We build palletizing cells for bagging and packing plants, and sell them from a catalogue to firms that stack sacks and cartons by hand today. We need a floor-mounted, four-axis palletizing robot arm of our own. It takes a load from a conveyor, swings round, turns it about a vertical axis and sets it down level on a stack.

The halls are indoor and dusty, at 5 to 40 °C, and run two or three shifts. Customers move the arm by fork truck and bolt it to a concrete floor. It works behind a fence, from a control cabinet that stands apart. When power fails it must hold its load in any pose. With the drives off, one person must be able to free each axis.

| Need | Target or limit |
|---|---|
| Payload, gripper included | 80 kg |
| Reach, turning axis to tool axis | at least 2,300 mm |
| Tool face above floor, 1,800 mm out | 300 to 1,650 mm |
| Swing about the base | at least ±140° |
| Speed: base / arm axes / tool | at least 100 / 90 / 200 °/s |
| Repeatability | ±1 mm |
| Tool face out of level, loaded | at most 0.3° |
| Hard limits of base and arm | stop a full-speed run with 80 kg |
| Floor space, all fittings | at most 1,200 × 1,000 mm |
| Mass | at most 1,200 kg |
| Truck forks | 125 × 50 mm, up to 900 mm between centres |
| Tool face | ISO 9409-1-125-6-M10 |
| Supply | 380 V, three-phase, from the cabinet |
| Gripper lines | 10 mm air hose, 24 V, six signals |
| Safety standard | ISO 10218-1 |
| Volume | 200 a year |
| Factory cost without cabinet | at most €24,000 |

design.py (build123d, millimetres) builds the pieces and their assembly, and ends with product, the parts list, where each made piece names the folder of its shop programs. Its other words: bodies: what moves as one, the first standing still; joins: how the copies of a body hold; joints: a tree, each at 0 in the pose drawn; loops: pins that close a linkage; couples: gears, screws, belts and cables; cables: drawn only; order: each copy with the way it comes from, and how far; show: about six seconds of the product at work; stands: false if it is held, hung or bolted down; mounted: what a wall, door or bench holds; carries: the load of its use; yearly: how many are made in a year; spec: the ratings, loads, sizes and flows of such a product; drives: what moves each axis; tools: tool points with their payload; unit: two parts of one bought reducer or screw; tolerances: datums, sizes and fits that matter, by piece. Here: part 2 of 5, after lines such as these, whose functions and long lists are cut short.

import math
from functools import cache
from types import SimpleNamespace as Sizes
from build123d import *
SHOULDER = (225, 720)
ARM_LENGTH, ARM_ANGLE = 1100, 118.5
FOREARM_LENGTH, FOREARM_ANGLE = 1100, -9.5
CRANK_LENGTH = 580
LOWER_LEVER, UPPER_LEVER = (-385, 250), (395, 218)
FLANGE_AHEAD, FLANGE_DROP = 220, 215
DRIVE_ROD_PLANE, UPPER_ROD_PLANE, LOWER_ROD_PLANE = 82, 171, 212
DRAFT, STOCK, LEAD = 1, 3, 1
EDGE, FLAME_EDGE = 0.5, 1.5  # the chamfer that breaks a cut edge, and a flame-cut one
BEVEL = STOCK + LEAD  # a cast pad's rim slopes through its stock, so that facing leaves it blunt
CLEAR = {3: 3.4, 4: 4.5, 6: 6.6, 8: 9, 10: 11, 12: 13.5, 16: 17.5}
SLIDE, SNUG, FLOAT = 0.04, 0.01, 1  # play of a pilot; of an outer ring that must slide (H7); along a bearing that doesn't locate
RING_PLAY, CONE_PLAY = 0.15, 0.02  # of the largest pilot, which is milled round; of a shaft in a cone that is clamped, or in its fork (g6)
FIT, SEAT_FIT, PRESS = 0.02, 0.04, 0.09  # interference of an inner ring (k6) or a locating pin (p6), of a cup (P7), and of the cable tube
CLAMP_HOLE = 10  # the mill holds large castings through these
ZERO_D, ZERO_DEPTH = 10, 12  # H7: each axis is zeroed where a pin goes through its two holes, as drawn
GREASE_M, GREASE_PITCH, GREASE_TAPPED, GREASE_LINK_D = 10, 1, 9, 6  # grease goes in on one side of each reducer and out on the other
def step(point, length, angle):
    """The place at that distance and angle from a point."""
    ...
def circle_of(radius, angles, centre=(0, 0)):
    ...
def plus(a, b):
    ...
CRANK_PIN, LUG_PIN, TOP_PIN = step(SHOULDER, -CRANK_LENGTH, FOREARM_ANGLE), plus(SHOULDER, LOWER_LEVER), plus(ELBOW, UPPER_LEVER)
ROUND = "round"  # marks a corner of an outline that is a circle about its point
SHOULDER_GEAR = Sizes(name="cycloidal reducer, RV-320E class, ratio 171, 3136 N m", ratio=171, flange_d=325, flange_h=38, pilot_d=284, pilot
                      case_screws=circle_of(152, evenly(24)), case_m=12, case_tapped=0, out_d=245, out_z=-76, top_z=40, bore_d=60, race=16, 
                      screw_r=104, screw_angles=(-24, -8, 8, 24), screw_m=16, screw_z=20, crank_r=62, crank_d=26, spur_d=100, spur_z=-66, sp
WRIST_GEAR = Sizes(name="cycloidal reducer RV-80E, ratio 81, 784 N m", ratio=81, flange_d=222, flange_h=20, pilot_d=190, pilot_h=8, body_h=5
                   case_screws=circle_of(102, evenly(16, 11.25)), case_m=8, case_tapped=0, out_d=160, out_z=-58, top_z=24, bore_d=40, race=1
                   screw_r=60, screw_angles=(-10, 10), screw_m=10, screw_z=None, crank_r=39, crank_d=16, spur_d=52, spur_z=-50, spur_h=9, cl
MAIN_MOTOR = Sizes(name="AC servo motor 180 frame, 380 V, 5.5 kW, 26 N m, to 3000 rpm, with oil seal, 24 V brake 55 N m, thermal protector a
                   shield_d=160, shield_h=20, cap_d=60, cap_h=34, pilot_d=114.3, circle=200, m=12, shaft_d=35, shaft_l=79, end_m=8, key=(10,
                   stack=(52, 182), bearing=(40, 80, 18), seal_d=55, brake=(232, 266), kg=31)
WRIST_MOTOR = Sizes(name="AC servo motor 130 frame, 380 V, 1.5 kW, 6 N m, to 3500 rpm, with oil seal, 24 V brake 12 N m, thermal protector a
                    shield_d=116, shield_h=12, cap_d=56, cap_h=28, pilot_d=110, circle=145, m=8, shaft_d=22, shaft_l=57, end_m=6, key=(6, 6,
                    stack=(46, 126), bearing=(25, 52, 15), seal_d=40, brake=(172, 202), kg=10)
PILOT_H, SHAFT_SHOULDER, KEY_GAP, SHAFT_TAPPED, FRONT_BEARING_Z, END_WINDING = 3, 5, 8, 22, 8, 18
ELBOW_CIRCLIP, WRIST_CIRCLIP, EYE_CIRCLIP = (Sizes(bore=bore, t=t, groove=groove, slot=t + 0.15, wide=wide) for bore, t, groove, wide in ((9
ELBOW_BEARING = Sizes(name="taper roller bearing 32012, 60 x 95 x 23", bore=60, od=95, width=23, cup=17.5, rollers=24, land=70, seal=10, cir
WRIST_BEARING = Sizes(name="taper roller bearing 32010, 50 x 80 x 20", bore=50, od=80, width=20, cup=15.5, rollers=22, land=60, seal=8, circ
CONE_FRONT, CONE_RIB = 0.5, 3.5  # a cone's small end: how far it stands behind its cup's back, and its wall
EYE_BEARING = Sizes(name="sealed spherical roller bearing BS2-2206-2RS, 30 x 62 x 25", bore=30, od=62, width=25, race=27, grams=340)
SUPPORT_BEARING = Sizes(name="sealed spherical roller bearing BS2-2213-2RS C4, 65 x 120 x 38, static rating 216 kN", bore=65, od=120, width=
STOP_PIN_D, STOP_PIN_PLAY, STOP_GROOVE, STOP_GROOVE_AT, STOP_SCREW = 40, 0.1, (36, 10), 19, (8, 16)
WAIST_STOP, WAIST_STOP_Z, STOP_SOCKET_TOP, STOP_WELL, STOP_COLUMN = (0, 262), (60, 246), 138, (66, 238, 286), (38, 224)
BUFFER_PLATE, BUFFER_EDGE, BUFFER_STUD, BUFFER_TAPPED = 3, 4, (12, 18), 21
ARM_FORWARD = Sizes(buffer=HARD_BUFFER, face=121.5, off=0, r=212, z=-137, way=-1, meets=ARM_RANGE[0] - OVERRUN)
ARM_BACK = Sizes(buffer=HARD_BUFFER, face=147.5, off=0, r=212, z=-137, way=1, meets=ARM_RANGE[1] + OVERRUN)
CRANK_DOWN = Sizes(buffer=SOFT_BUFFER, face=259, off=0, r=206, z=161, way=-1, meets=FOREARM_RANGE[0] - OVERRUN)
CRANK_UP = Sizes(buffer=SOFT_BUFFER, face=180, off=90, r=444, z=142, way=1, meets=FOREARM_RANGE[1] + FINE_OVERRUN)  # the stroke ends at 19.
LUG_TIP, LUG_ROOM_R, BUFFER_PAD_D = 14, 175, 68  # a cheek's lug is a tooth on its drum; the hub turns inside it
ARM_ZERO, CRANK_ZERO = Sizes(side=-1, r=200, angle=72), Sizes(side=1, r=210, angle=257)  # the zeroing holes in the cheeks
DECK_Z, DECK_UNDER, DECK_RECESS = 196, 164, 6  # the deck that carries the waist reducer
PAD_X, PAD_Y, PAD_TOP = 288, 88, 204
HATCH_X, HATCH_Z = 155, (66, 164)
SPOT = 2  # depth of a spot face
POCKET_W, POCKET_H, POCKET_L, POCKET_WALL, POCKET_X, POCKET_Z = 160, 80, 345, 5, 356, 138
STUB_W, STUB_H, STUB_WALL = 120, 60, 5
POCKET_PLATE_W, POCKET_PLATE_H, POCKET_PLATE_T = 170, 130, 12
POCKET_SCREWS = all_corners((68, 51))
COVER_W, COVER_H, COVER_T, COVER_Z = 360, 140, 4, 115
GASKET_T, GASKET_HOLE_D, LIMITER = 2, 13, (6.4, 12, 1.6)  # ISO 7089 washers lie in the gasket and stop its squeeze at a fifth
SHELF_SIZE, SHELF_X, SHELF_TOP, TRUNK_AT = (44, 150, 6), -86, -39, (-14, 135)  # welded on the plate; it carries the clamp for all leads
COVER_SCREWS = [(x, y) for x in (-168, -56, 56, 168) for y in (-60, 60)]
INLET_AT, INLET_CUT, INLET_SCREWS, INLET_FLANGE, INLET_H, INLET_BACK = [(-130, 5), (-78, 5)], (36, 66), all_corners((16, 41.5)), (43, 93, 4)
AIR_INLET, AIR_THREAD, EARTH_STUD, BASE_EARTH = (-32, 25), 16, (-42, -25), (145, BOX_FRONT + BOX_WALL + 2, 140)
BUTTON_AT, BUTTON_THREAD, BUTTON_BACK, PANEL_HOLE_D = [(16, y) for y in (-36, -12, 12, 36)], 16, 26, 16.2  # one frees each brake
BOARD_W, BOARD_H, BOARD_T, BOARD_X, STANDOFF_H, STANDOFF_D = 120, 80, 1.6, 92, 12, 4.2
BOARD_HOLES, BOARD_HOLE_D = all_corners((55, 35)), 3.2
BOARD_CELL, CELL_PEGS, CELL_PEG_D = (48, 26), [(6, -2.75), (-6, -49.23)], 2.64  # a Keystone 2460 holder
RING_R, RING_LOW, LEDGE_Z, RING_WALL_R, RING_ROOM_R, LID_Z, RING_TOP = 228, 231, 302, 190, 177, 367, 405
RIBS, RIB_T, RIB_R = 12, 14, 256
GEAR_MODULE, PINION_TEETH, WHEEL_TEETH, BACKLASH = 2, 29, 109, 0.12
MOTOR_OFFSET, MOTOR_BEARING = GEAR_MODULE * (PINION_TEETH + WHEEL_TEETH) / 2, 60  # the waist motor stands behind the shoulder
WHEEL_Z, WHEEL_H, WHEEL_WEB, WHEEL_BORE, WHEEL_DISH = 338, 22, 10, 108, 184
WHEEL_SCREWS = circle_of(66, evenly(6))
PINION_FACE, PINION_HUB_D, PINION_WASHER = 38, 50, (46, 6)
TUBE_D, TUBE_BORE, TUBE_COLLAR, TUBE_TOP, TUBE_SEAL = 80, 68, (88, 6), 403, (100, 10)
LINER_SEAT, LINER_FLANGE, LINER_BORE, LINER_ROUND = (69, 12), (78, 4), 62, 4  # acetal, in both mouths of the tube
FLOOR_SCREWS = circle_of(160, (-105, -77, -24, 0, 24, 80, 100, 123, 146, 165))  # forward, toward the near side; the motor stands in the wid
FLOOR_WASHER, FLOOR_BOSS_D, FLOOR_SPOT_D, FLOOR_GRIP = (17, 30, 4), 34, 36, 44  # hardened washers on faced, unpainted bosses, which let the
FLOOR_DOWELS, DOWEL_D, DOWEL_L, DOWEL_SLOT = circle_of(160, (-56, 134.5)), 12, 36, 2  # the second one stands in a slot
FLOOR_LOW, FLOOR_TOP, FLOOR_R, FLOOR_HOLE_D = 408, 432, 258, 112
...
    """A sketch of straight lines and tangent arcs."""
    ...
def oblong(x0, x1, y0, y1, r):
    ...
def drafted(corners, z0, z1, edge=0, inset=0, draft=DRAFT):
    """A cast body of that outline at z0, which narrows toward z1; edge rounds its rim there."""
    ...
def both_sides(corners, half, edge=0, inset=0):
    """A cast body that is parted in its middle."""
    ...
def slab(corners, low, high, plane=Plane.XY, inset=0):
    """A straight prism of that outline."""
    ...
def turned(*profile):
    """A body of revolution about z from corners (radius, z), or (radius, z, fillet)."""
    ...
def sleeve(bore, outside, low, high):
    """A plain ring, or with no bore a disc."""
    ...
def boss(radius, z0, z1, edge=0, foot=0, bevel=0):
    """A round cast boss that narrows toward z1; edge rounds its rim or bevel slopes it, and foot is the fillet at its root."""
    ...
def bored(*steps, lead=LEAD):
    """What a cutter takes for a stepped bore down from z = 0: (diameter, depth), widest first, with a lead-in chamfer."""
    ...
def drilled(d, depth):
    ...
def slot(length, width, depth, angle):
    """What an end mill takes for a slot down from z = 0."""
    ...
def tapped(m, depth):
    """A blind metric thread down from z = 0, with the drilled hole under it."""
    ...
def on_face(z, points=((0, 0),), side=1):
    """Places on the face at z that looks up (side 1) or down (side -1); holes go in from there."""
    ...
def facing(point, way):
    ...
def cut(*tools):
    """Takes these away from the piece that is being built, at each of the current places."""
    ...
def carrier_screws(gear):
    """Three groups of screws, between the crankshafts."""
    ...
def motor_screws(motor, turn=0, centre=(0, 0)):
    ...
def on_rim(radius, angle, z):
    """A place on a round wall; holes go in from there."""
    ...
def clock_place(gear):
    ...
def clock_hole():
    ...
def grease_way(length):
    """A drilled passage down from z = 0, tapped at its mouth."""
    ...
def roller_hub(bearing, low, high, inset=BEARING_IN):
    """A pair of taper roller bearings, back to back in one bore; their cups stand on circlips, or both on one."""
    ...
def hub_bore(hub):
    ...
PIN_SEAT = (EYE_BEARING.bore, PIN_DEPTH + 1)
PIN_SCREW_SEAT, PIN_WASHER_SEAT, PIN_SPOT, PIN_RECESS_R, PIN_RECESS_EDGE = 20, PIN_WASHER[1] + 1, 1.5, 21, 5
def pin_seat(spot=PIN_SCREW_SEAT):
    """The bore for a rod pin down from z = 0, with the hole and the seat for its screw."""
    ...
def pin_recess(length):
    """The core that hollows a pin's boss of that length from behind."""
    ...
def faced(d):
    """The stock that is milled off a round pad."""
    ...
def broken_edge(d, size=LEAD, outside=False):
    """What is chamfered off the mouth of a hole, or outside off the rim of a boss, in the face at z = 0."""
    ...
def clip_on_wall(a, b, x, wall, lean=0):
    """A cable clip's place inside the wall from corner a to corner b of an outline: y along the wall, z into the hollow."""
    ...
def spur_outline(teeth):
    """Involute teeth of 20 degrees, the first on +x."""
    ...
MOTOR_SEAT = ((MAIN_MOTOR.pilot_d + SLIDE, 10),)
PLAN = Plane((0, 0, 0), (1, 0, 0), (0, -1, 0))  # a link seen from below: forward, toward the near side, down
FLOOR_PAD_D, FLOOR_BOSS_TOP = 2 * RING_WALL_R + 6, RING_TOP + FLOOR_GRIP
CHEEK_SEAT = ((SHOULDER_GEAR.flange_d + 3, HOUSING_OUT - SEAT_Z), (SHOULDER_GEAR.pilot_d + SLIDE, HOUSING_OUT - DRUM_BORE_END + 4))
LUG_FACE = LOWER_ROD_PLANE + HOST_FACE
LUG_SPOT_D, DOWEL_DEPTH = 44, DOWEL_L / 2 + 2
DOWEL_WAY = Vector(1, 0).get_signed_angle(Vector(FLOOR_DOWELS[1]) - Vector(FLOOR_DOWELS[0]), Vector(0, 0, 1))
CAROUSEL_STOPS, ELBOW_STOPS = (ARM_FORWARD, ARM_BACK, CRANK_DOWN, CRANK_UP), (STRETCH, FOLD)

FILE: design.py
LUGS, CHEEK_WEBS = ((LUG_PIN, LUG_FACE, LUG_R, 1), (FAR_LUG, FAR_LUG_IN, FAR_LUG_R, -1)), ((-1, FAR_WEB), (1, CHEEK_WEB))
FLOOR_CLIPS = [PLAN.location * Rot(0, 0, angle) * Pos(FLOOR_CLIP_R, 0, -FLOOR_TOP) * Rot(180, 0, -90) for angle in FLOOR_CLIP_ANGLES]
CHEEK_CLIPS = [Pos(0, 0, -CHEEK_WEB) * clip_on_wall(*FAR_CHEEK[-2:-4:-1], FAR_CLIP_U, 0) * Rot(0, 0, 90), Pos(*NEAR_CLIP, CHEEK_IN) * Rot(0, 180, 0)]


def zero_place(zero, link_angle=0):
    """The zeroing hole of lower arm or crank, from the shoulder."""
    return step((0, 0), zero.r, zero.angle - link_angle)


def at_face(stop, r, ahead=0, turn=0):
    """A place on a link, from the shoulder: r along its striking face."""
    return step(step((0, 0), r, stop.face + turn), stop.off + stop.way * ahead, stop.face + turn + 90)


def at_seat(stop, r, behind=0):
    """A place on the buffer's host, from the shoulder: r along the buffer's seat."""
    return at_face(stop, r, stop.buffer.h + behind, stop.meets)


def seat_outline(stop, corners):
    return [(*at_seat(stop, *corner), 4) for corner in corners[::stop.way]]


def buffer_seat(stop):
    return facing((*at_seat(stop, stop.r), stop.z), (*step((0, 0), -stop.way, stop.face + stop.meets + 90), 0))


def stop_lug(stop):
    """The tooth on a cheek's drum that carries a buffer."""
    side, tip, root = math.copysign(1, stop.z), stop.r + stop.buffer.d / 2 + 3, stop.buffer.lug
    corners = [(146, 0), (tip, 0), (tip, LUG_TIP), (140, root), (106, root - 14)]
    with BuildPart() as lug:
        add(slab(seat_outline(stop, corners), *sorted((stop.z - side * stop.buffer.d / 2, side * (CHEEK_IN + 2)))))
        cut(sleeve(0, 2 * LUG_ROOM_R, -DRUM_IN - 1, DRUM_IN + 1))
    return lug.part


def cheek(side, corners, pockets, web, *stops):
    """One cheek with its rim, ribs, reducer housing and stops."""
    case_r, pilot_r = CHEEK_SEAT[0][0] / 2 - STOCK, SHOULDER_GEAR.pilot_d / 2 - STOCK
    with BuildPart() as wall:
        add(drafted(corners, side * CHEEK_IN, side * CHEEK_OUT, edge=3))
        cut(*[drafted(pocket, side * (CHEEK_OUT + 1), side * web, edge=4, draft=2) for pocket in pockets])
        with Locations(SHOULDER):
            add([stop_lug(stop) for stop in stops])
            add(turned(*[(r, side * z, *edge) for r, z, *edge in ((0, DRUM_IN), (DRUM_R, DRUM_IN, 4), (DRUM_R, HOUSING_IN, 6), (HOUSING_R - 8, HOUSING_IN, 3), (HOUSING_R - 8, CHEEK_IN + 2), (0, CHEEK_IN + 2))]))
            add(boss(HOUSING_R, side * (CHEEK_WEB - 1), side * (HOUSING_OUT - 0.5), edge=3))
            cut(turned(*[(r, side * z) for r, z in ((0, DRUM_IN - 1), (pilot_r + 9, DRUM_IN - 1), (pilot_r + 9, DRUM_BORE_END - 6), (pilot_r, DRUM_BORE_END), (pilot_r, SEAT_Z + STOCK),
                                                    (case_r, SEAT_Z + STOCK), (case_r, CHEEK_OUT), (0, CHEEK_OUT))]))
        with Locations(CHEEK_HOLE):
            cut(boss(CHEEK_HOLE_D / 2 + 1, side * CHEEK_OUT, side * (CHEEK_IN - 1)))
    return wall.part


@cache
def carousel_casting():
    with BuildPart() as carousel:
        with BuildSketch(PLAN.offset(-FLOOR_TOP)):
            Circle(FLOOR_R)
            Rectangle(2 * FLOOR_R, 2 * (CHEEK_IN + 2), mode=Mode.INTERSECT)
            Rectangle(APRON[4][0] + 10, 2 * (CHEEK_IN + 2), align=(Align.MIN, Align.CENTER))
        extrude(amount=FLOOR_TOP - FLOOR_LOW)
        with Locations(PLAN.location):
            add(boss(FLOOR_PAD_D / 2, -FLOOR_LOW - 1, STOCK - RING_TOP, bevel=BEVEL))
            add([boss(FLOOR_BOSS_D / 2, 1 - FLOOR_TOP, -FLOOR_BOSS_TOP - STOCK, bevel=BEVEL).translate((u, w, 0)) for u, w in FLOOR_SCREWS])
            cut(sleeve(0, FLOOR_HOLE_D, -500, -300), slab(oblong(-FLOOR_R, FLOOR_FAR_END, -CHEEK_OUT, -MOTOR_NOTCH, 4), -500, -300))
            with Locations(Rot(0, 0, 270 - MOTOR_BEARING) * Pos(MOTOR_OFFSET, 0)):
                cut(slab(oblong(-MOTOR_NOTCH, FLOOR_R, -MOTOR_NOTCH, MOTOR_NOTCH, 20), -500, -300))
        with Locations(Pos(*SHOULDER) * buffer_seat(CRANK_UP)):
            add(boss(BUFFER_PAD_D / 2, FLOOR_LOW - FLOOR_TOP, STOCK, bevel=BEVEL))
        add(slab(APRON, -CHEEK_IN - 2, CHEEK_IN + 2))
        add(slab(oblong(370, SHELF_TIP, SHELF_Z - SHELF_T, SHELF_Z, 4), -SHELF_HALF, SHELF_HALF))
        gusset = [(*GUSSET_FOOT, 3), (SHELF_TIP - 2, SHELF_Z - SHELF_T / 2, 3), (368, SHELF_Z - SHELF_T / 2, 3)]
        add([slab(gusset, z, z + RIB_T) for z in (2 - SHELF_HALF, SHELF_HALF - RIB_T - 2)])
        add([cheek(1, NEAR_CHEEK, NEAR_POCKETS, CHEEK_WEB, CRANK_DOWN), cheek(-1, FAR_CHEEK, FAR_POCKETS, FAR_WEB, ARM_FORWARD, ARM_BACK)])
        for side, back in zip((1, -1), ROOT_X):
            with BuildSketch(Plane.YZ.offset(back)):
                with Locations((FLOOR_TOP + ROOT_R / 2 - 1, side * (CHEEK_IN - ROOT_R / 2 + 1))):
                    Rectangle(ROOT_R + 2, ROOT_R + 2)
                with Locations((FLOOR_TOP + ROOT_R, side * (CHEEK_IN - ROOT_R))):
                    Circle(ROOT_R, mode=Mode.SUBTRACT)
            extrude(amount=ROOT_X[-1] - back)
        for x, top, edge in FAR_GUSSETS:
            add(slab([(FLOOR_TOP - 8, -CHEEK_IN - 8, 2), (top + 8, -CHEEK_IN - 8, 2), (top, -edge, 8), (FLOOR_TOP - 8, -GUSSET_FOOT_Z, 2)], x + 1, x + GUSSET_T, Plane.YZ))
        with BuildPart():  # the lug for the lower levelling rod
            add(drafted(LUG_FRAME, LUG_IN, CHEEK_OUT - 2, edge=3))
            cut(drafted(LUG_WINDOW, CHEEK_OUT, LUG_IN - 1))
            with Locations(LUG_PIN):
                cut(sleeve(0, 2 * LEVEL_EYE.r + 14, LUG_IN - 1, LUG_FACE + 1))
                cut(slab(LUG_RELIEF, LUG_IN - 1, LUG_FACE + 1))
                add(boss(LUG_R, LUG_FACE + 1, LUG_FACE + LUG_T + STOCK, bevel=BEVEL))
        lug = [(FAR_LUG_FOOT[0], 880, 6), (FAR_LUG_FOOT[1] + 10, 866, 6), (*FAR_LUG, FAR_LUG_R, ROUND)]
        add(drafted(lug, -1 - FAR_LUG_IN, 2 - FAR_LUG_IN - LUG_T, edge=3))
        with Locations(FAR_LUG):
            add(boss(FAR_LUG_R - 6, -FAR_LUG_IN - 2, -FAR_LUG_IN - LUG_T - STOCK, bevel=BEVEL))
        with Locations(SHOULDER):
            for side in (-1, 1):  # room for the motor flange
                cut(boss(FLANGE_D / 2 + 6, side * (CHEEK_OUT + 1), side * (HOUSING_OUT - 0.5)), drafted(oblong(-52, 52, 100, HOUSING_R + 4, 6), side * (CHEEK_OUT + 1), side * (HOUSING_OUT - 0.5)))
        for at, inner, _, side in LUGS:
            with Locations(at):
                add(boss(LUG_SPOT_D / 2 - 1, side * (inner + 2), side * (inner - 2)))
        x0, x1, top, inner = FAR_PLINTH
        add(drafted([(x0, 878, 10), (x1 + 14, 846, 10), (x1, top, 36), (x0 + 20, top, 14)], -FAR_LUG_IN - 3, -inner, edge=6))
        with Locations(CHEEK_PORT):
            cut(boss(CHEEK_PORT_D / 2 + 1, CHEEK_OUT, CHEEK_IN - 1))
    return carousel.part


def make_carousel():
    with BuildPart() as carousel:
        add(carousel_casting())
        with Locations(PLAN.location):
            with on_face(-RING_TOP):
                cut(faced(FLOOR_PAD_D + 10))
            with on_face(-RING_TOP, FLOOR_SCREWS):
                cut(sleeve(0, CLEAR[16], RING_TOP - FLOOR_BOSS_TOP - 1, 1))
            with on_face(-FLOOR_BOSS_TOP, FLOOR_SCREWS, -1):
                cut(faced(FLOOR_SPOT_D))
            with on_face(-RING_TOP, FLOOR_DOWELS):
                cut(drilled(DOWEL_D, DOWEL_DEPTH))
            with on_face(-RING_TOP, FLOOR_DOWELS[1:]):
                cut(slot(DOWEL_D + DOWEL_SLOT, DOWEL_D, DOWEL_DEPTH, DOWEL_WAY))
            with on_face(-RING_TOP, FLOOR_CLAMPS):
                cut(sleeve(0, CLAMP_HOLE, RING_TOP - FLOOR_TOP - 1, 1))
        with Locations(*[clip * Pos(CLIP_SCREW_X, 0) for clip in [*FLOOR_CLIPS, CHEEK_CLIPS[0]]]):
            cut(tapped(6, 14))
        with Locations(CHEEK_CLIPS[1] * Pos(CLIP_SCREW_X, 0)):
            cut(sleeve(0, 6, CHEEK_IN - CHEEK_WEB - 1, 1))
        with Locations(Pos(*SHOULDER) * buffer_seat(CRANK_UP)):
            cut(faced(BUFFER_PAD_D + 2))
        with Locations(*[Pos(*SHOULDER) * buffer_seat(stop) for stop in CAROUSEL_STOPS]):
            cut(tapped(BUFFER_STUD[0], BUFFER_TAPPED))
        with Locations(*CHEEK_CLAMPS):
            cut(sleeve(0, CLAMP_HOLE, -CHEEK_OUT, CHEEK_OUT))
        for side, web in CHEEK_WEBS:
            with on_face(side * web, CHEEK_CLAMPS, side):
                cut(broken_edge(CLAMP_HOLE))
            with on_face(side * HOUSING_OUT, [SHOULDER], side):
                cut(bored(*CHEEK_SEAT, lead=0))
            with on_face(side * SEAT_Z, [SHOULDER], side):
                cut(bored((CHEEK_SEAT[1][0], 2)))
            with on_face(side * SEAT_Z, [plus(SHOULDER, at) for at in SHOULDER_GEAR.case_screws], side):
                cut(tapped(12, 22))
        for zero, inner in ((ARM_ZERO, FAR_PLINTH[3]), (CRANK_ZERO, CHEEK_IN)):
            with on_face(zero.side * CHEEK_OUT, [plus(SHOULDER, zero_place(zero))], zero.side):
                cut(sleeve(0, ZERO_D, inner - CHEEK_OUT - 1, 0))
        for at, inner, radius, side in LUGS:
            with on_face(side * (inner + LUG_T), [at], side):
                cut(faced(2 * radius + 6), bored((EYE_BEARING.bore, LUG_T + 1)), sleeve(0, LUG_SPOT_D, -LUG_T - STOCK, -LUG_T))
    return carousel.part


# Lower arm

HUB_SEAT = ((SHOULDER_GEAR.out_d + SLIDE, HUB_RECESS),)
ARM_HEAD = roller_hub(ELBOW_BEARING, -ARM_HALF, ARM_HALF)
SUPPORT_SEAT = ((SUPPORT_BEARING.od + SNUG, SUPPORT_BEARING.width + FLOAT), (SUPPORT_BEARING.od - 8, SUPPORT_BEARING.width + 3))
SUPPORT_BOSS_D, HUB_DISH_R, HUB_DISH_DEPTH = 156, 88, 4
ARM_CLIP_PLACES = [clip_on_wall(*ARM_SHANK[-2:], x, ARM_WALL + 1) for x in ARM_CLIPS]


def hub_dish(side):
    """What the pattern leaves hollow in a hub's face: the reducer's pilot less its stock, and a dish inside the screws."""
    pilot, floor = SHOULDER_GEAR.out_d / 2 - STOCK, HUB_FACE - HUB_RECESS
    return turned(*[(r, side * z, *edge) for r, z, *edge in ((0, HUB_FACE + 4), (pilot, HUB_FACE + 4), (pilot - 1, floor + STOCK), (HUB_DISH_R, floor + STOCK), (HUB_DISH_R - 3, floor - HUB_DISH_DEPTH, 4), (0, floor - HUB_DISH_DEPTH))])


def hub_outlet(side, radius):
    return on_rim(radius, 0, side * HUB_GREASE_Z)


def hub_holes(side, radius):
    """What a hub of that radius has for its dowel and its grease outlet."""
    floor = HUB_FACE - HUB_RECESS
    with BuildPart() as tools:
        with on_face(side * floor, [clock_place(SHOULDER_GEAR)], side):
            add(clock_hole())
        with on_face(side * floor, [(HUB_GREASE_R, 0)], side):
            add(drilled(GREASE_LINK_D, floor - HUB_GREASE_Z))
        with Locations(hub_outlet(side, radius)):
            add(grease_way(radius - HUB_GREASE_R + 2))
    return tools.part.solids()


def arm_dog():
    """The solid tooth on the far hub, whose flanks strike the two buffers on the cheek."""
    (root, tip), first, last = ARM_DOG_R, ARM_FORWARD.face, ARM_BACK.face
    corners = [(HUB_R - 16, first - DOG_ROOT, 4), (root - 4, first, 14), (tip, first, 6), (tip + 1, (first + last) / 2, 100), (tip, last, 6), (root - 4, last, 14), (HUB_R - 16, last + DOG_ROOT, 4)]
    with BuildPart() as dog:
        add(drafted([(*step((0, 0), r, angle), edge) for r, angle, edge in corners], -ARM_DISC_IN, -ARM_DOG_END))
        cut(boss(root + 1, -ARM_DOG_END - 1, -HUB_FACE + 1, edge=10), sleeve(0, 2 * HUB_R - 30, -ARM_DOG_END, 0))
    return dog.part


@cache
def lower_arm_body():
    with BuildPart() as body:
        add(both_sides(ARM_OUTLINE, ARM_HALF, ARM_EDGE))
        add(boss(ARM_DISC_R, -ARM_DISC_IN, -ARM_HALF - 2, edge=5))
        add([boss(HUB_R, -ARM_HALF, -HUB_FACE - STOCK), arm_dog()])
        cut(hub_dish(-1))
        with Locations(ARM_BOSS):
            add([boss(ARM_BOSS_R, side * ARM_HALF, side * (ARM_BOSS_FACE + STOCK), foot=4, bevel=BEVEL) for side in (-1, 1)])
    return body.part


@cache
def lower_arm_room():
    inside = ARM_HALF - ARM_WALL
    with BuildPart() as room:
        add(slab(ARM_CORE, -inside, inside, inset=ARM_WALL + 1))
        fillet(room.faces().filter_by(Axis.Z).edges(), 6)
        add(slab(ARM_MOUTH, -ARM_DISC_IN, inside - 4))
        add(turned((0, 1 - ARM_DISC_IN), (HUB_R - 30, 1 - ARM_DISC_IN), (HUB_R - 32, HUB_WEB + HUB_RECESS - HUB_FACE, 6), (0, HUB_WEB + HUB_RECESS - HUB_FACE)))
        add([slab(oblong(x0, x1, -ARM_WINDOW_W / 2, ARM_WINDOW_W / 2, ARM_WINDOW_R), 30, 230, Plane.XZ) for x0, x1 in ARM_WINDOWS])
        cut(turned((0, -100), (HUB_TUBE_R, -100), (HUB_TUBE_R, SUPPORT_Z - 24), (SUPPORT_BOSS_D / 2, SUPPORT_Z - 12), (SUPPORT_BOSS_D / 2, 100), (0, 100)))
        with Locations((ARM_LENGTH, 0)):
            cut(sleeve(0, 2 * ARM_HEAD_R, -100, 100))
        with Locations(ARM_BOSS):
            cut(sleeve(0, 2 * CROSS_TUBE_R, -100, 100))
        with Locations(ARM_SCREW):
            cut(sleeve(0, 36, inside - 12, 100))
    return room.part


def lower_arm_bores():
    """The cored holes of the hub and the head."""
    seat, way = SUPPORT_BEARING.od / 2 - STOCK, HUB_TUBE_R - 13
    head = ELBOW_BEARING.od / 2 - STOCK
    return [turned((0, HUB_WEB + HUB_RECESS - HUB_FACE), (way, HUB_WEB + HUB_RECESS - HUB_FACE, 10), (way, SUPPORT_Z + STOCK), (seat, SUPPORT_Z + STOCK), (seat, ARM_HALF + 4), (seat - 4, ARM_HALF + 50), (0, ARM_HALF + 50)),
            turned((0, -ARM_HALF - 40), (head - 4, -ARM_HALF - 40), (head, -ARM_HALF), (head, ARM_HALF), (head - 4, ARM_HALF + 40), (0, ARM_HALF + 40)).translate((ARM_LENGTH, 0, 0))]

def make_lower_arm():
    with BuildPart() as arm:
        add(lower_arm_body())
        cut(lower_arm_room(), *lower_arm_bores())
        with on_face(-HUB_FACE, side=-1):
            cut(faced(2 * HUB_R + 6), bored(*HUB_SEAT))
        with on_face(HUB_RECESS - HUB_FACE, carrier_screws(SHOULDER_GEAR), -1):
            cut(sleeve(0, 16, -HUB_WEB - 1, 1))
        with on_face(ARM_HALF):
            cut(bored(*SUPPORT_SEAT))
        cut(*hub_holes(-1, HUB_R))
        with on_face(-ARM_HALF, [zero_place(ARM_ZERO, ARM_ANGLE)], -1):
            cut(sleeve(0, ZERO_D, -ARM_WALL - 1, 1))
        with Locations((ARM_LENGTH, 0)):
            cut(hub_bore(ARM_HEAD))
        for side in (-1, 1):
            with on_face(side * ARM_BOSS_FACE, [ARM_BOSS], side):
                cut(faced(2 * ARM_BOSS_R + 6))
        with on_face(-ARM_BOSS_FACE, [ARM_BOSS], -1):
            cut(bored(PIN_SEAT, (CLEAR[12], 2 * ARM_BOSS_FACE + 1)))
        with on_face(ARM_BOSS_FACE, [ARM_BOSS]):
            cut(bored((EYE_BEARING.bore, PIN_CAP_PILOT + 1)))
        with on_face(ARM_HALF, [ARM_SCREW]):
            cut(bored((30, SPOT), (16, 24), lead=0))
        with Locations(*[clip * Pos(CLIP_SCREW_X, 0) for clip in ARM_CLIP_PLACES]):
            cut(sleeve(0, 6, -ARM_WALL - 2, 1))
        with Locations(*ARM_CLAMPS):
            cut(sleeve(0, CLAMP_HOLE, -ARM_BOSS_FACE, ARM_BOSS_FACE))
    return arm.part


# Crank

CRANK_UNDER, CRANK_PIN_FACE = CRANK_PLATE - CRANK_T, DRIVE_ROD_PLANE + HOST_FACE
SPIGOT_SHOULDER_D = 76
WEIGHT_PAD_X = -700


def crank_core():
    return pin_recess(CRANK_PLATE - CRANK_PIN_FACE).rotate(Axis.X, 180).translate((0, 0, CRANK_PIN_FACE))


@cache
def crank_casting():
    (near, far), (root, tip), (length, thick, inner) = CRANK_RAMP, CRANK_DOG_R, CRANK_PAD
    web = CRANK_IN + CRANK_T
    with BuildPart() as crank:
        with Locations((0, 0, CRANK_UNDER)):
            add([drafted(CRANK_OUTLINE, 0, CRANK_T, edge=4), drafted(CRANK_OUTLINE, 0, CRANK_IN - CRANK_UNDER)])
        add(slab([(200, CRANK_IN + 1, 2), (200, web, 2), (near, web, 80), (far - 20, CRANK_PLATE + 7, 20), (-950, CRANK_PLATE + 7, 2), (-950, CRANK_UNDER - STOCK, 2), (WEIGHT_PAD_X - 6, CRANK_UNDER - STOCK, 6),
                  (WEIGHT_PAD_X + 2, CRANK_UNDER + 1, 6), (far - 10, CRANK_UNDER + 1, 80), (near - 10, CRANK_IN + 1, 80)], -400, 400, Plane.XZ), mode=Mode.INTERSECT)
        add(turned((0, SUPPORT_Z - STOCK), (SUPPORT_BEARING.bore / 2 + STOCK, SUPPORT_Z - STOCK), (SUPPORT_BEARING.bore / 2 + STOCK, ARM_HALF - STOCK),
                   (SPIGOT_SHOULDER_D / 2, ARM_HALF - STOCK), (SPIGOT_SHOULDER_D / 2, CRANK_IN, 4), (CRANK_HUB_R, CRANK_IN, 4), (CRANK_HUB_R, HUB_FACE + STOCK), (0, HUB_FACE + STOCK)))
        add(slab(CRANK_EAR, CRANK_IN + 1, HUB_FACE - 1))
        add(drafted([(*at_face(CRANK_DOWN, r, -behind), 4) for r, behind in ((root, 0), (tip, 0), (tip - 6, CRANK_DOG_T), (root, CRANK_DOG_T))], HUB_FACE - 2, CRANK_DOG_END))
        add([drafted(seat_outline(stop, post), web - 2, POST_END) for stop, post in zip(ELBOW_STOPS, (STRETCH_POST, FOLD_POST))])
        add(drafted(POST_RIB, web - 2, POST_RIB_END, edge=4))
        ledge = oblong(-CRANK_UP.r - length / 2, length / 2 - CRANK_UP.r, -CRANK_UP.off - STOCK, thick - CRANK_UP.off, 8)
        add([drafted(ledge, CRANK_UNDER, end, edge=6) for end in (inner, CRANK_PLATE - 4)])
        cut(hub_dish(1), turned((0, SUPPORT_Z - STOCK), (16, SUPPORT_Z - STOCK), (13, CRANK_IN, 8), (0, CRANK_IN)))
        with Locations((-CRANK_LENGTH, 0)):
            add(boss(PIN_BOSS_R, CRANK_UNDER + 2, CRANK_PIN_FACE - STOCK))
            cut(crank_core())
    return crank.part


def make_crank():
    with BuildPart() as crank:
        add(crank_casting())
        with on_face(HUB_FACE):
            cut(faced(2 * CRANK_HUB_R + 6), bored(*HUB_SEAT))
        with on_face(HUB_FACE - HUB_RECESS, carrier_screws(SHOULDER_GEAR)):
            cut(sleeve(0, 16, -HUB_WEB - 1, 1))
        cut(*hub_holes(1, CRANK_HUB_R))
        with on_face(CRANK_DOG_END, [zero_place(CRANK_ZERO, FOREARM_ANGLE)]):
            cut(drilled(ZERO_D, ZERO_DEPTH))
        with Locations(*[buffer_seat(stop) for stop in ELBOW_STOPS]):
            cut(tapped(BUFFER_STUD[0], BUFFER_TAPPED))
        cut(slab(oblong(-CRANK_UP.r - CRANK_PAD[0], CRANK_PAD[0] - CRANK_UP.r, -CRANK_UP.off - 2 * STOCK, -CRANK_UP.off, 1), 0, CRANK_PLATE))
        journal = (SUPPORT_BEARING.bore + FIT) / 2
        cut(turned((0, SUPPORT_Z - 10), (70, SUPPORT_Z - 10), (70, ARM_HALF), (journal, ARM_HALF), (journal, SUPPORT_Z + LEAD), (journal - LEAD, SUPPORT_Z), (0, SUPPORT_Z)))
        stock = slab(oblong(-900, WEIGHT_PAD_X + 10, -300, 80, 1), CRANK_UNDER - 10, CRANK_UNDER + 2 * EDGE)
        cut(stock - drafted(CRANK_OUTLINE, CRANK_UNDER + 3 * EDGE, CRANK_UNDER, inset=-2 * EDGE, draft=45))  # the counterweight's pad, with its rim broken
        with on_face(CRANK_PIN_FACE, [(-CRANK_LENGTH, 0)], -1):
            cut(faced(2 * PIN_BOSS_R + 6), pin_seat())
        with on_face(CRANK_PLATE, WEIGHT_SCREWS):
            cut(bored((20, SPOT), (CLEAR[12], CRANK_T + 1), lead=0))
        with Locations(*CRANK_CLAMPS):
            cut(sleeve(0, CLAMP_HOLE, 0, CRANK_PLATE))
    return crank.part


# Forearm

TAIL_FACE, EAR_BOSS_R = DRIVE_ROD_PLANE - HOST_FACE, EAR_R - 1
NOSE = roller_hub(WRIST_BEARING, -NOSE_HALF, NOSE_HALF)
EAR_SEAT = (ELBOW_BEARING.land, EAR_FACE - EAR_IN + 1)  # both ears are honed in line
FOREARM_CLIP_PLACES = [clip_on_wall(*FOREARM_OUTLINE[k:k + 2], x, FOREARM_WALL, DRAFT) for k, x in zip((4, 5), FOREARM_CLIPS)]


def forearm_half(x):
    """Half the forearm's width at x."""
    (x0, half0), (x1, half1) = next(pair for pair in zip(FOREARM_WIDTHS, FOREARM_WIDTHS[1:]) if pair[1][0] > x)
    return half0 + (half1 - half0) * (x - x0) / (x1 - x0)


def forearm_hull(inset, edge):
    """The side outline within the plan outline, with round edges."""
    plan = [(x, -half, 12 if k in (0, 5) else 400) for k, (x, half) in enumerate(FOREARM_WIDTHS)]
    plan += [(x, -y, r) for x, y, r in reversed(plan)]
    with BuildPart() as hull:
        add(both_sides(FOREARM_OUTLINE, EAR_OUT + 10, inset=inset))
        add(slab(plan, -400, 400, Plane.XZ, inset), mode=Mode.INTERSECT)
        rims = [e for e in hull.edges() if min(abs(v.Z) for v in e.vertices()) > 30 and abs((e @ 0).X - (e @ 1).X) + abs((e @ 0).X - (e @ 0.5).X) > 0.01]
        fillet(rims, edge)
    return hull.part


@cache
def forearm_body():
    with BuildPart() as body:
        add(forearm_hull(0, FOREARM_EDGE))
        for side in (-1, 1):
            add(drafted(EAR_OUTLINE, side * EAR_IN, side * EAR_OUT))
            add(boss(EAR_BOSS_R, side * (EAR_OUT - 1), side * (EAR_FACE + STOCK)))
            with Locations((-CRANK_LENGTH, 0)):
                add(boss(TAIL_R - FOREARM_EDGE - 2, side * 50, side * (TAIL_FACE + STOCK), bevel=BEVEL))
    return body.part


@cache
def forearm_room():
    with BuildPart() as room:
        add(forearm_hull(FOREARM_WALL, 4))
        cut(slab(oblong(-700, -CRANK_LENGTH + 40, -200, 200, 1), -200, 200), slab(oblong(FOREARM_LENGTH - 52, 1300, -200, 200, 1), -200, 200))
        for x0, x1 in FOREARM_WINDOWS:
            middle = 170 - 0.22 * x0 + 20
            add(slab(oblong(x0, x1, -FOREARM_WINDOW_W / 2, FOREARM_WINDOW_W / 2, 20), -300, -middle, Plane.XZ))
        for (x0, x1), high in zip(FOREARM_HATCHES, (60, 150)):
            add(slab(oblong(x0, x1, -FOREARM_HATCH_W / 2, FOREARM_HATCH_W / 2, FOREARM_HATCH_R), -high, 60, Plane.XZ))
        with Locations(FOREARM_PORT):
            add(boss(FOREARM_PORT_D / 2 + 1, -60, -NOSE_HALF - 30))
    return room.part


def forearm_bores():
    nose, ear = WRIST_BEARING.od / 2 - STOCK, ELBOW_BEARING.land / 2 - STOCK
    return [*[turned((0, -half - 40), (r - 4, -half - 40), (r, -half), (r, half), (r - 4, half + 40), (0, half + 40)).translate((x, 0, 0))
              for x, r, half in ((FOREARM_LENGTH, nose, NOSE_HALF), (0, ear, EAR_FACE + STOCK))], pin_recess(2 * TAIL_FACE + STOCK).translate((-CRANK_LENGTH, 0, TAIL_FACE))]


def make_forearm():
    with BuildPart() as forearm:
        add(forearm_body())
        cut(forearm_room(), *forearm_bores())
        for side in (-1, 1):
            with on_face(side * EAR_FACE, side=side):
                cut(faced(2 * EAR_R + 6), bored(EAR_SEAT), broken_edge(2 * EAR_BOSS_R, outside=True))
            with on_face(side * TAIL_FACE, [(-CRANK_LENGTH, 0)], side):
                cut(faced(2 * TAIL_R))
        with Locations((FOREARM_LENGTH, 0)):
            cut(hub_bore(NOSE))
        with on_face(-EAR_FACE, SHAFT_SCREWS, -1):
            cut(sleeve(0, 8, EAR_IN - EAR_FACE - 1, 1))
        with on_face(TAIL_FACE, [(-CRANK_LENGTH, 0)]):
            cut(pin_seat())
        with on_face(-TAIL_FACE, [(-CRANK_LENGTH, 0)], -1):
            cut(broken_edge(2 * PIN_RECESS_R + 2))
        with Locations(*[clip * Pos(CLIP_SCREW_X, 0) for clip in FOREARM_CLIP_PLACES]):
            cut(sleeve(0, 6, -FOREARM_WALL - 2, 1))
        with Locations(*FOREARM_CLAMPS):
            cut(sleeve(0, CLAMP_HOLE, -EAR_FACE, EAR_FACE))
        with Locations(*[facing((x, y, side * forearm_half(x)), (0, 0, side)) for x, y in FOREARM_CLAMPS for side in (-1, 1)]):
            cut(broken_edge(CLAMP_HOLE))
    return forearm.part


# Elbow plate

UPPER_FACE, REAR_FACE = UPPER_ROD_PLANE - HOST_FACE, LOWER_ROD_PLANE - HOST_FACE
TOP_BOSS_IN = UPPER_FACE - 48
ELBOW_PINS = ((LOWER_LEVER, REAR_FACE, ELBOW_PLATE_IN), (UPPER_LEVER, UPPER_FACE, TOP_BOSS_IN))
PLATE_HUB = roller_hub(ELBOW_BEARING, *ELBOW_HUB, (ELBOW_HUB[1] - ELBOW_HUB[0] - ELBOW_CIRCLIP.t) / 2 - ELBOW_BEARING.width)


@cache
def elbow_plate_body():
    with BuildPart() as plate:
        add(drafted(ELBOW_PLATE_OUTLINE, ELBOW_PLATE_IN, ELBOW_PLATE_OUT, edge=4))
        add([boss(ELBOW_HUB_R, ELBOW_PLATE_OUT - 5, ELBOW_HUB[1] + STOCK, bevel=BEVEL), boss(ELBOW_HUB_R, ELBOW_PLATE_IN, ELBOW_HUB[0] - STOCK)])
        with Locations(LOWER_LEVER):
            add(boss(PIN_BOSS_R, ELBOW_PLATE_OUT - 5, REAR_FACE + STOCK, bevel=BEVEL))
        with Locations(UPPER_LEVER):
            add([boss(PIN_BOSS_R, ELBOW_PLATE_OUT - 5, UPPER_FACE + STOCK, bevel=BEVEL), boss(PIN_BOSS_R, ELBOW_PLATE_IN, TOP_BOSS_IN, edge=3)])
    return plate.part


def elbow_plate_cores():
    r, (low, high) = ELBOW_BEARING.od / 2 - STOCK, ELBOW_HUB
    hub = turned((0, low - 40), (r - 4, low - 40), (r, low - STOCK), (r, high + STOCK), (r - 4, high + 40), (0, high + 40))
    return [hub, *[pin_recess(face - back).translate((*at, face)) for at, face, back in ELBOW_PINS]]


def make_elbow_plate():
    with BuildPart() as plate:
        add(elbow_plate_body())
        cut(*elbow_plate_cores())
        for side, z in zip((-1, 1), ELBOW_HUB):
            with on_face(z, side=side):
                cut(faced(2 * ELBOW_HUB_R + 6))
        cut(hub_bore(PLATE_HUB))
        for at, face, _ in ELBOW_PINS:
            with on_face(face, [at]):
                cut(faced(2 * PIN_BOSS_R + 6), pin_seat(PIN_WASHER_SEAT))
    return plate.part


# Wrist bracket

WRIST_Z = PLATFORM_LOW - WRIST_GEAR.flange_h
PLATFORM = PLAN.location * Pos(FLANGE_AHEAD, 0, -PLATFORM_LOW)  # the platform's underside
PLATFORM_SEAT = ((WRIST_GEAR.pilot_d + SLIDE, WRIST_GEAR.pilot_h + 0.5), (WRIST_MOTOR.pilot_d + SLIDE, MOTOR_PAD_TOP - PLATFORM_LOW + STOCK + 1))
BRACKET_SEAT = (WRIST_BEARING.land, BRACKET_FACE - BRACKET_IN + 1)  # the second wall is bored over a pilot in the first
PLATFORM_PAD_D, PLATFORM_TAPPED, WRIST_GREASE = WRIST_GEAR.flange_d, 17, circle_of(WRIST_GREASE_R, (0, 180))
SERVICE_THREADS = [(x, SERVICE_Y + z) for x, z in SERVICE_SCREWS]


@cache
def wrist_bracket_casting():
    with BuildPart() as bracket:
        add(drafted(BRACKET_OUTLINE, BRACKET_IN, BRACKET_OUT, edge=3))
        cut(drafted(BRACKET_WINDOW, BRACKET_OUT + 1, BRACKET_IN - 1, draft=2))
        add(drafted(FAR_WALL, FAR_WALL_T - BRACKET_OUT, -BRACKET_OUT, edge=3))
        add(slab(oblong(*PLATFORM_X, PLATFORM_LOW + 2, PLATFORM_TOP, 4), 3 - BRACKET_OUT, BRACKET_OUT - 3, inset=0.5))
        with Locations(PLATFORM):
            add([boss(PLATFORM_PAD_D / 2 - 1, -6, STOCK, bevel=BEVEL), boss(MOTOR_PAD_D / 2, -6, PLATFORM_LOW - MOTOR_PAD_TOP - STOCK, bevel=BEVEL)])
            cut(sleeve(0, WRIST_MOTOR.pilot_d - 2 * STOCK, -40, 10), sleeve(0, WRIST_GEAR.pilot_d - 2 * STOCK, STOCK - PLATFORM_SEAT[0][1], 10))
        add(slab(BRACKET_RIB, BRACKET_RIB_IN, BRACKET_IN + 2))
        for x, y, z in (STRUT_FOOT, STRUT_HEAD):
            with BuildSketch(PLAN.offset(-y)):
                with Locations((x, z)):
                    RectangleRounded(STRUT_T, STRUT_T, 4)
        loft(ruled=True)
        for side in (-1, 1):
            add(boss(BRACKET_BOSS_R, side * BRACKET_IN, side * (BRACKET_FACE + STOCK)))
        cut(sleeve(0, WRIST_BEARING.land - 2 * STOCK, -200, 200))
        with Locations(BRACKET_PORT):
            cut(boss(BRACKET_PORT_D / 2 + 1, -BRACKET_OUT - 1, FAR_WALL_T - BRACKET_OUT + 1))
        with Locations(UPPER_LEVER):
            add([boss(APEX_R, BRACKET_OUT - 4, UPPER_FACE - 12, edge=3), boss(PIN_BOSS_R - 6, BRACKET_OUT, UPPER_FACE + STOCK), boss(APEX_R - 4, BRACKET_IN + 1, APEX_IN, edge=4)])
            cut(pin_recess(UPPER_FACE - APEX_IN).translate((0, 0, UPPER_FACE)))
    return bracket.part


def make_wrist_bracket():
    with BuildPart() as bracket:
        add(wrist_bracket_casting())
        with Locations(PLATFORM):
            cut(faced(PLATFORM_PAD_D + 6), bored(*PLATFORM_SEAT))
            with on_face(PLATFORM_LOW - MOTOR_PAD_TOP, side=-1):
                cut(faced(MOTOR_PAD_D + 4))
            with on_face(0, WRIST_GEAR.case_screws):
                cut(tapped(8, PLATFORM_TAPPED))
            with on_face(-PLATFORM_SEAT[0][1], motor_screws(WRIST_MOTOR)):
                cut(sleeve(0, 8, -PLATFORM_SEAT[1][1], 0))
            with on_face(-PLATFORM_SEAT[0][1], WRIST_GREASE):
                cut(sleeve(0, GREASE_M, -PLATFORM_SEAT[1][1], 0))
        for side in (-1, 1):
            with on_face(side * BRACKET_FACE, side=side):
                cut(faced(2 * BRACKET_BOSS_R + 6), bored(BRACKET_SEAT), broken_edge(2 * BRACKET_BOSS_R, outside=True))
        with on_face(-BRACKET_FACE, SHAFT_SCREWS, -1):
            cut(tapped(8, 19))
        with on_face(UPPER_FACE, [UPPER_LEVER]):
            cut(faced(2 * PIN_BOSS_R), pin_seat(PIN_WASHER_SEAT))
        with on_face(-BRACKET_OUT, SERVICE_THREADS, -1):
            cut(tapped(6, 14))
        with on_face(-BRACKET_OUT, [(FLANGE_AHEAD, BRACKET_ZERO_Y)], -1):
            cut(drilled(ZERO_D, ZERO_DEPTH))
    return bracket.part


SERVICE_CLIP_HOLE = plus(SERVICE_CLIP, (0, CLIP_SCREW_X))


def bent_leg(length):
    """The section of a flange that is bent from the sheet's underside at the origin, which runs along +x, up toward +y."""
    t = SERVICE_T
    with BuildSketch() as leg:
        with Locations((0, 2 * t)):
            Circle(2 * t)
            Circle(t, mode=Mode.SUBTRACT)
        Rectangle(2 * t, 2 * t, align=Align.MIN, mode=Mode.INTERSECT)
        with Locations((t, 2 * t)):
            Rectangle(t, length - 2 * t, align=Align.MIN)
    return leg.sketch


def make_service_bracket():
    (back, front), t = SERVICE_X, SERVICE_T
    with BuildPart() as bracket:
        with BuildSketch():
            with Locations((back, 2 * t)):
                Rectangle(front - 2 * t - back, SERVICE_W - 2 * t, align=Align.MIN)
            with Locations((front, 0)):
                Rectangle(2 * SERVICE_RELIEF, 2 * SERVICE_RELIEF, mode=Mode.SUBTRACT)
            with Locations(SERVICE_CLIP_HOLE):
                Circle(3, mode=Mode.SUBTRACT)
        extrude(amount=t)
        with BuildSketch(Plane((back, 2 * t, t), (0, -1, 0), (1, 0, 0))):
            add(bent_leg(SERVICE_DOWN + t))
        extrude(amount=front - SERVICE_RELIEF - back)
        with BuildSketch(Plane((front - 2 * t, SERVICE_W, 0), (1, 0, 0), (0, -1, 0))):
            add(bent_leg(SERVICE_UP))
        extrude(amount=SERVICE_W - SERVICE_RELIEF)
        fillet([edge for edge in bracket.edges().filter_by(GeomType.LINE) if abs(edge.length - t) < 0.01], SERVICE_CORNER)
        with Locations(*[facing((x, 0, z), (0, 1, 0)) for x, z in SERVICE_SCREWS]):
            cut(sleeve(0, CLEAR[6], 0, t))
        with Locations(*[facing((front, y, z), (1, 0, 0)) for y, z in SERVICE_OUTLETS]):
            cut(sleeve(0, PANEL_HOLE_D, -t, 0))
    return bracket.part


# Fork pockets and connector plate

POCKET_CORNER = 2 * POCKET_WALL
STUB_L = POCKET_X - PAD_X - POCKET_PLATE_T
COVER_OUTLINE = oblong(-COVER_W / 2, COVER_W / 2, -COVER_H / 2, COVER_H / 2, 6)
GASKET_WINDOW = oblong(-HATCH_X, HATCH_X, HATCH_Z[0] - COVER_Z, HATCH_Z[1] - COVER_Z, 15)
SHELF_OUTLINE, SHELF_HOLE = oblong(-SHELF_SIZE[0] / 2, SHELF_SIZE[0] / 2, 0, SHELF_SIZE[1], 2), plus(TRUNK_AT, (TRUNK_D / 2 + CLIP_REACH, 0))
POCKET_PLATE_OUTLINE = oblong(-POCKET_PLATE_W / 2, POCKET_PLATE_W / 2, -POCKET_PLATE_H / 2, POCKET_PLATE_H / 2, 8)
INLET_HOLES = [plus(middle, at) for middle in INLET_AT for at in INLET_SCREWS]
STANDOFF_HOLES = [plus((BOARD_X, 0), at) for at in BOARD_HOLES]


def hollow_section(width, height, wall, length):
    with BuildPart() as tube:
        with BuildSketch():
            RectangleRounded(width, height, POCKET_CORNER)
            RectangleRounded(width - 2 * wall, height - 2 * wall, POCKET_CORNER - wall, mode=Mode.SUBTRACT)
        extrude(amount=length)
    return tube.part


def make_fork_pocket():
    with BuildPart() as pocket:
        add(hollow_section(POCKET_W, POCKET_H, POCKET_WALL, POCKET_L))
        chamfer(pocket.faces().filter_by(Axis.Z).edges(), LEAD)
    return pocket.part


def make_pocket_stub():
    return hollow_section(STUB_W, STUB_H, STUB_WALL, STUB_L)


def make_pocket_plate():
    with BuildPart() as plate:
        with BuildSketch():
            add(outline(POCKET_PLATE_OUTLINE))
            with Locations(*POCKET_SCREWS):
                Circle(CLEAR[12] / 2, mode=Mode.SUBTRACT)
        extrude(amount=POCKET_PLATE_T)
    return plate.part


def make_connector_plate():
    with BuildPart() as plate:
        with BuildSketch():
            add(outline(COVER_OUTLINE))
            with Locations(*INLET_AT):
                RectangleRounded(*INLET_CUT, 3, mode=Mode.SUBTRACT)
            for d, places in ((CLEAR[6], COVER_SCREWS), (4, INLET_HOLES), (STANDOFF_D, STANDOFF_HOLES), (PANEL_HOLE_D, [AIR_INLET, *BUTTON_AT]), (6, [EARTH_STUD])):
                with Locations(*places):
                    Circle(d / 2, mode=Mode.SUBTRACT)
        extrude(amount=COVER_T)
        chamfer([edge for face in plate.faces().filter_by(Axis.Z) for edge in face.outer_wire().edges()], EDGE)
    return plate.part


def make_gasket():
    with BuildPart() as gasket:
        with BuildSketch():
            add(outline(COVER_OUTLINE))
            add(outline(GASKET_WINDOW), mode=Mode.SUBTRACT)
            with Locations(*COVER_SCREWS):
                Circle(GASKET_HOLE_D / 2, mode=Mode.SUBTRACT)
        extrude(amount=GASKET_T)
    return gasket.part


def make_clamp_shelf():
    with BuildPart() as shelf:
        with BuildSketch():
            add(outline(SHELF_OUTLINE))
            with Locations(SHELF_HOLE):
                Circle(3, mode=Mode.SUBTRACT)
        extrude(amount=SHELF_SIZE[2])
    return shelf.part


def make_board():
    with BuildPart() as board:
        with BuildSketch():
            Rectangle(BOARD_W, BOARD_H)
            with Locations(*BOARD_HOLES):
                Circle(BOARD_HOLE_D / 2, mode=Mode.SUBTRACT)
            with Locations(BOARD_CELL), Locations(*CELL_PEGS):
                Circle(CELL_PEG_D / 2, mode=Mode.SUBTRACT)
        extrude(amount=BOARD_T)
    return board.part


# Turned pieces: each has a profile of corners (radius, z), which runs up its outside and down its bore

def broken(*profile, size=EDGE):
    """The profile with each of its outer corners chamfered."""
    result = []
    for before, corner, after in zip(profile[-1:] + profile[:-1], profile, profile[1:] + profile[:1]):
        a, b = (Vector(*p) - Vector(*corner) for p in (before, after))
        outer = corner[0] > 0 and b.cross(a).Z > 0.9 * a.length * b.length and min(a.length, b.length) > 2 * size
        result += [tuple(round(v, 3) for v in tuple(Vector(*corner) + way.normalized() * size)[:2]) for way in (a, b)] if outer else [corner]
    return result


def stepped(start, *steps, bore=0, size=EDGE):
    """A profile from z = start through steps of (diameter, z at which it ends)."""
    profile, z = [(bore / 2, start)], start
    for d, end in steps:
        ramp = 0 < abs(d / 2 - profile[-1][0]) < EDGE  # from a slip fit to a tight one
        profile += [(d / 2, z + ramp), (d / 2, end)]
        z = end
    return broken(*profile, (bore / 2, z), size=size)


TUBE_SEAT_Z = DECK_Z - DECK_RECESS
TUBE_LOW = DECK_UNDER + 2
TUBE_PROFILE = [*stepped(TUBE_LOW, (TUBE_D + PRESS, TUBE_SEAT_Z), (TUBE_COLLAR[0], TUBE_SEAT_Z + TUBE_COLLAR[1]), (TUBE_D, TUBE_TOP), size=1.5)[1:-1],
                *[point for end, way in ((TUBE_TOP, -1), (TUBE_LOW, 1)) for point in
                  [(LINER_SEAT[0] / 2 + LEAD, end), (LINER_SEAT[0] / 2, end + way * LEAD), (LINER_SEAT[0] / 2, end + way * (LINER_SEAT[1] + 1)), (TUBE_BORE / 2, end + way * (LINER_SEAT[1] + 2))][::-way]]]
LINER_PROFILE = [*stepped(-LINER_SEAT[1], (LINER_SEAT[0] + PRESS, 0), LINER_FLANGE)[1:-1], (LINER_BORE / 2, LINER_FLANGE[1], LINER_ROUND), (LINER_BORE / 2, 3 - LINER_SEAT[1]), (LINER_BORE / 2 + 1.5, -LINER_SEAT[1])]
WHEEL_TIP_D, PINION_TIP_D = (GEAR_MODULE * (teeth + 2) for teeth in (WHEEL_TEETH, PINION_TEETH))
WHEEL_PROFILE = [(WHEEL_BORE / 2 + EDGE, 0), (WHEEL_TIP_D / 2, 0), (WHEEL_TIP_D / 2, WHEEL_H), (WHEEL_DISH / 2, WHEEL_H), (WHEEL_DISH / 2 - 4, WHEEL_WEB), (WHEEL_BORE / 2, WHEEL_WEB), (WHEEL_BORE / 2, EDGE)]
PINION_L, PINION_BORE = MAIN_MOTOR.shaft_l + 1 - SHAFT_SHOULDER, MAIN_MOTOR.shaft_d + 0.02
PINION_PROFILE = [(PINION_BORE / 2, 0), (PINION_TIP_D / 2, 0), (PINION_TIP_D / 2, PINION_FACE), (PINION_HUB_D / 2, PINION_FACE), (PINION_HUB_D / 2, PINION_L - EDGE), (PINION_HUB_D / 2 - EDGE, PINION_L),
                  (PINION_BORE / 2 + EDGE, PINION_L), (PINION_BORE / 2, PINION_L - EDGE)]
WASHER_PROFILE = stepped(0, PINION_WASHER, bore=CLEAR[8])


def make_cable_tube():
    return turned(*TUBE_PROFILE)


def make_tube_liner():
    return turned(*LINER_PROFILE)


WAIST_STOP_L, STOP_SHANK_R = WAIST_STOP_Z[1] - WAIST_STOP_Z[0], (STOP_PIN_D - STOP_PIN_PLAY) / 2

STOP_PIN_PROFILE = [(0, 0), (STOP_SHANK_R - LEAD, 0), (STOP_SHANK_R, LEAD),
                    *[(r, STOP_GROOVE_AT + side * STOP_GROOVE[1] / 2) for r, side in ((STOP_SHANK_R, -1), (STOP_GROOVE[0] / 2, -1), (STOP_GROOVE[0] / 2, 1), (STOP_SHANK_R, 1))],
                    (STOP_SHANK_R, WAIST_STOP_L - LEAD), (STOP_SHANK_R - LEAD, WAIST_STOP_L), (0, WAIST_STOP_L)]


def make_waist_stop_pin():
    return turned(*STOP_PIN_PROFILE)


def hub_keyway(motor, low, high):
    """DIN 6885, on the +x side."""
    return Solid.make_box(motor.shaft_d / 2 + motor.keyway[1], motor.key[0], high - low).translate((0, -motor.key[0] / 2, low))


def make_centre_wheel():
    with BuildPart() as wheel:
        extrude(spur_outline(WHEEL_TEETH), WHEEL_H, dir=(0, 0, 1))
        cut(turned((0, -1), (WHEEL_PROFILE[0][0], -1), WHEEL_PROFILE[0], *WHEEL_PROFILE[:2:-1], (0, WHEEL_H)))
        with Locations(*WHEEL_SCREWS):
            cut(sleeve(0, CLEAR[8], 0, WHEEL_H))
    return wheel.part


def make_pinion():
    with BuildPart() as pinion:
        extrude(spur_outline(PINION_TEETH), PINION_FACE, dir=(0, 0, 1))
        add(turned((0, PINION_FACE), *PINION_PROFILE[3:6], (0, PINION_L)))
        with on_face(PINION_L):
            cut(bored((PINION_BORE, PINION_L), lead=EDGE))
        cut(hub_keyway(MAIN_MOTOR, 0, PINION_L))
    return pinion.part


def make_pinion_washer():
    return turned(*WASHER_PROFILE)


FLANGE_SEAT = ((SHOULDER_GEAR.pilot_d + SLIDE, SHOULDER_GEAR.pilot_h + 0.5),)


def make_motor_flange():
    with BuildPart() as flange:
        add(turned((0, 0), (FLANGE_D / 2, 0), (FLANGE_D / 2, FLANGE_T - LEAD), (FLANGE_D / 2 - LEAD, FLANGE_T), (0, FLANGE_T)))
        with on_face(0, side=-1):
            cut(bored(*FLANGE_SEAT))
        with on_face(FLANGE_T):
            cut(bored((MOTOR_SEAT[0][0], FLANGE_T)))
        for d, places in ((CLEAR[12], SHOULDER_GEAR.case_screws), (12, motor_screws(MAIN_MOTOR)), (GREASE_M, FLANGE_GREASE)):
            with Locations(*places):
                cut(sleeve(0, d, 0, FLANGE_T))
    return flange.part


def make_counterweight():
    with BuildPart() as weight:
        add(slab(WEIGHT_OUTLINE, 0, WEIGHT_T))
        chamfer(weight.faces().filter_by(Axis.Z).edges(), FLAME_EDGE)
        with on_face(WEIGHT_T, WEIGHT_SCREWS):
            cut(tapped(12, WEIGHT_TAPPED))
    return weight.part


# Elbow and wrist pivots. Each hub is packed with grease and built up on the bench, on an arbor that the shaft pushes out; its spacer is ground to suit, for 0.03 of preload.
# Shaft and sleeve slide into the fork's two ears by hand (H7/g6), with medium-strength retaining compound on the length that stays in the ear.
# Before that cures, the cap clamps cones, spacers and sleeve solid against the shaft's shoulder. To part them, the shaft is jacked out, and the sleeve is pulled by the groove in its bore.

def pivot(hub, ear_in, fork, sleeve_end, cap_z):
    bearing, cone = hub.bearing, hub.high - hub.inset
    land, journal, bore, end, length = bearing.land - CONE_PLAY, bearing.bore - CONE_PLAY, bearing.bore + CONE_PLAY, cap_z - CAP_PILOT - CAP_GAP, sleeve_end - cone
    groove = bore + 2 * PULLER_GROOVE[1], (length - PULLER_GROOVE[0]) / 2, (length + PULLER_GROOVE[0]) / 2
    return Sizes(bearing=bearing, ear_in=ear_in, fork=fork, cone=cone, cap_z=cap_z, end=end, land=land, journal=journal, bore=bore, sleeve_l=length, groove=groove,
                 shaft=stepped(-fork - SHAFT_FLANGE_T, (SHAFT_FLANGE_D, -fork), (land, -cone), (journal, end), size=LEAD), sleeve=stepped(0, (land, length), bore=bore, size=LEAD))


def spacer_sizes(hub):
    """Bore, outside and length of the spacer between a hub's cones."""
    return hub.bearing.bore + 0.2, hub.bearing.bore + 2 * CONE_RIB, hub.backs[1] - hub.backs[0] + 2 * CONE_FRONT


ELBOW_PIVOT = pivot(ARM_HEAD, EAR_IN, EAR_FACE, PLATE_HUB.low + PLATE_HUB.inset, PLATE_HUB.high - PLATE_HUB.inset)
WRIST_PIVOT = pivot(NOSE, BRACKET_IN, BRACKET_FACE, BRACKET_FACE + 1, BRACKET_FACE + 1)
ELBOW_CAP_DISC = PLATE_HUB.inset + CAP_GAP
ELBOW_CAP_PROFILE = stepped(-CAP_PILOT, (ELBOW_BEARING.bore - 2 * SLIDE, 0), (ELBOW_BEARING.land - SLIDE, ELBOW_CAP_DISC), (ELBOW_CAP_D, ELBOW_CAP_DISC + ELBOW_CAP_T),
                            (ELBOW_CAP_BOSS[0], ELBOW_CAP_DISC + ELBOW_CAP_T + ELBOW_CAP_BOSS[1]), size=LEAD)
WRIST_CAP_PROFILE = stepped(-CAP_PILOT, (WRIST_BEARING.bore - SLIDE, 0), (WRIST_CAP_D, WRIST_CAP_T), size=LEAD)
CAP_SCREW_SEAT = 14


def pivot_shaft(pivot):
    with BuildPart() as shaft:
        add(turned(*pivot.shaft))
        with on_face(-pivot.fork, SHAFT_SCREWS):
            cut(sleeve(0, CLEAR[8], -SHAFT_FLANGE_T, 0))
        with on_face(-pivot.fork, SHAFT_JACKS):
            cut(sleeve(0, 8, -SHAFT_FLANGE_T, 0))
        with on_face(pivot.end, CAP_SCREWS):
            cut(tapped(8, CAP_TAPPED))
    return shaft.part


def pivot_sleeve(pivot):
    with BuildPart() as bush:
        add(turned(*pivot.sleeve))
        cut(sleeve(0, *pivot.groove))
    return bush.part


def pivot_cap(profile, grip):
    with BuildPart() as cap:
        add(turned(*profile))
        with Locations(*CAP_SCREWS):
            cut(sleeve(0, CLEAR[8], -CAP_PILOT, grip))
        with on_face(profile[-1][1], CAP_SCREWS):
            cut(bored((CAP_SCREW_SEAT, profile[-1][1] - grip), lead=EDGE))
    return cap.part


def cone_spacer(hub):
    bore, outside, length = spacer_sizes(hub)
    return sleeve(bore, outside, 0, length)


def make_elbow_spacer():
    return cone_spacer(ARM_HEAD)


def make_plate_spacer():
    return cone_spacer(PLATE_HUB)
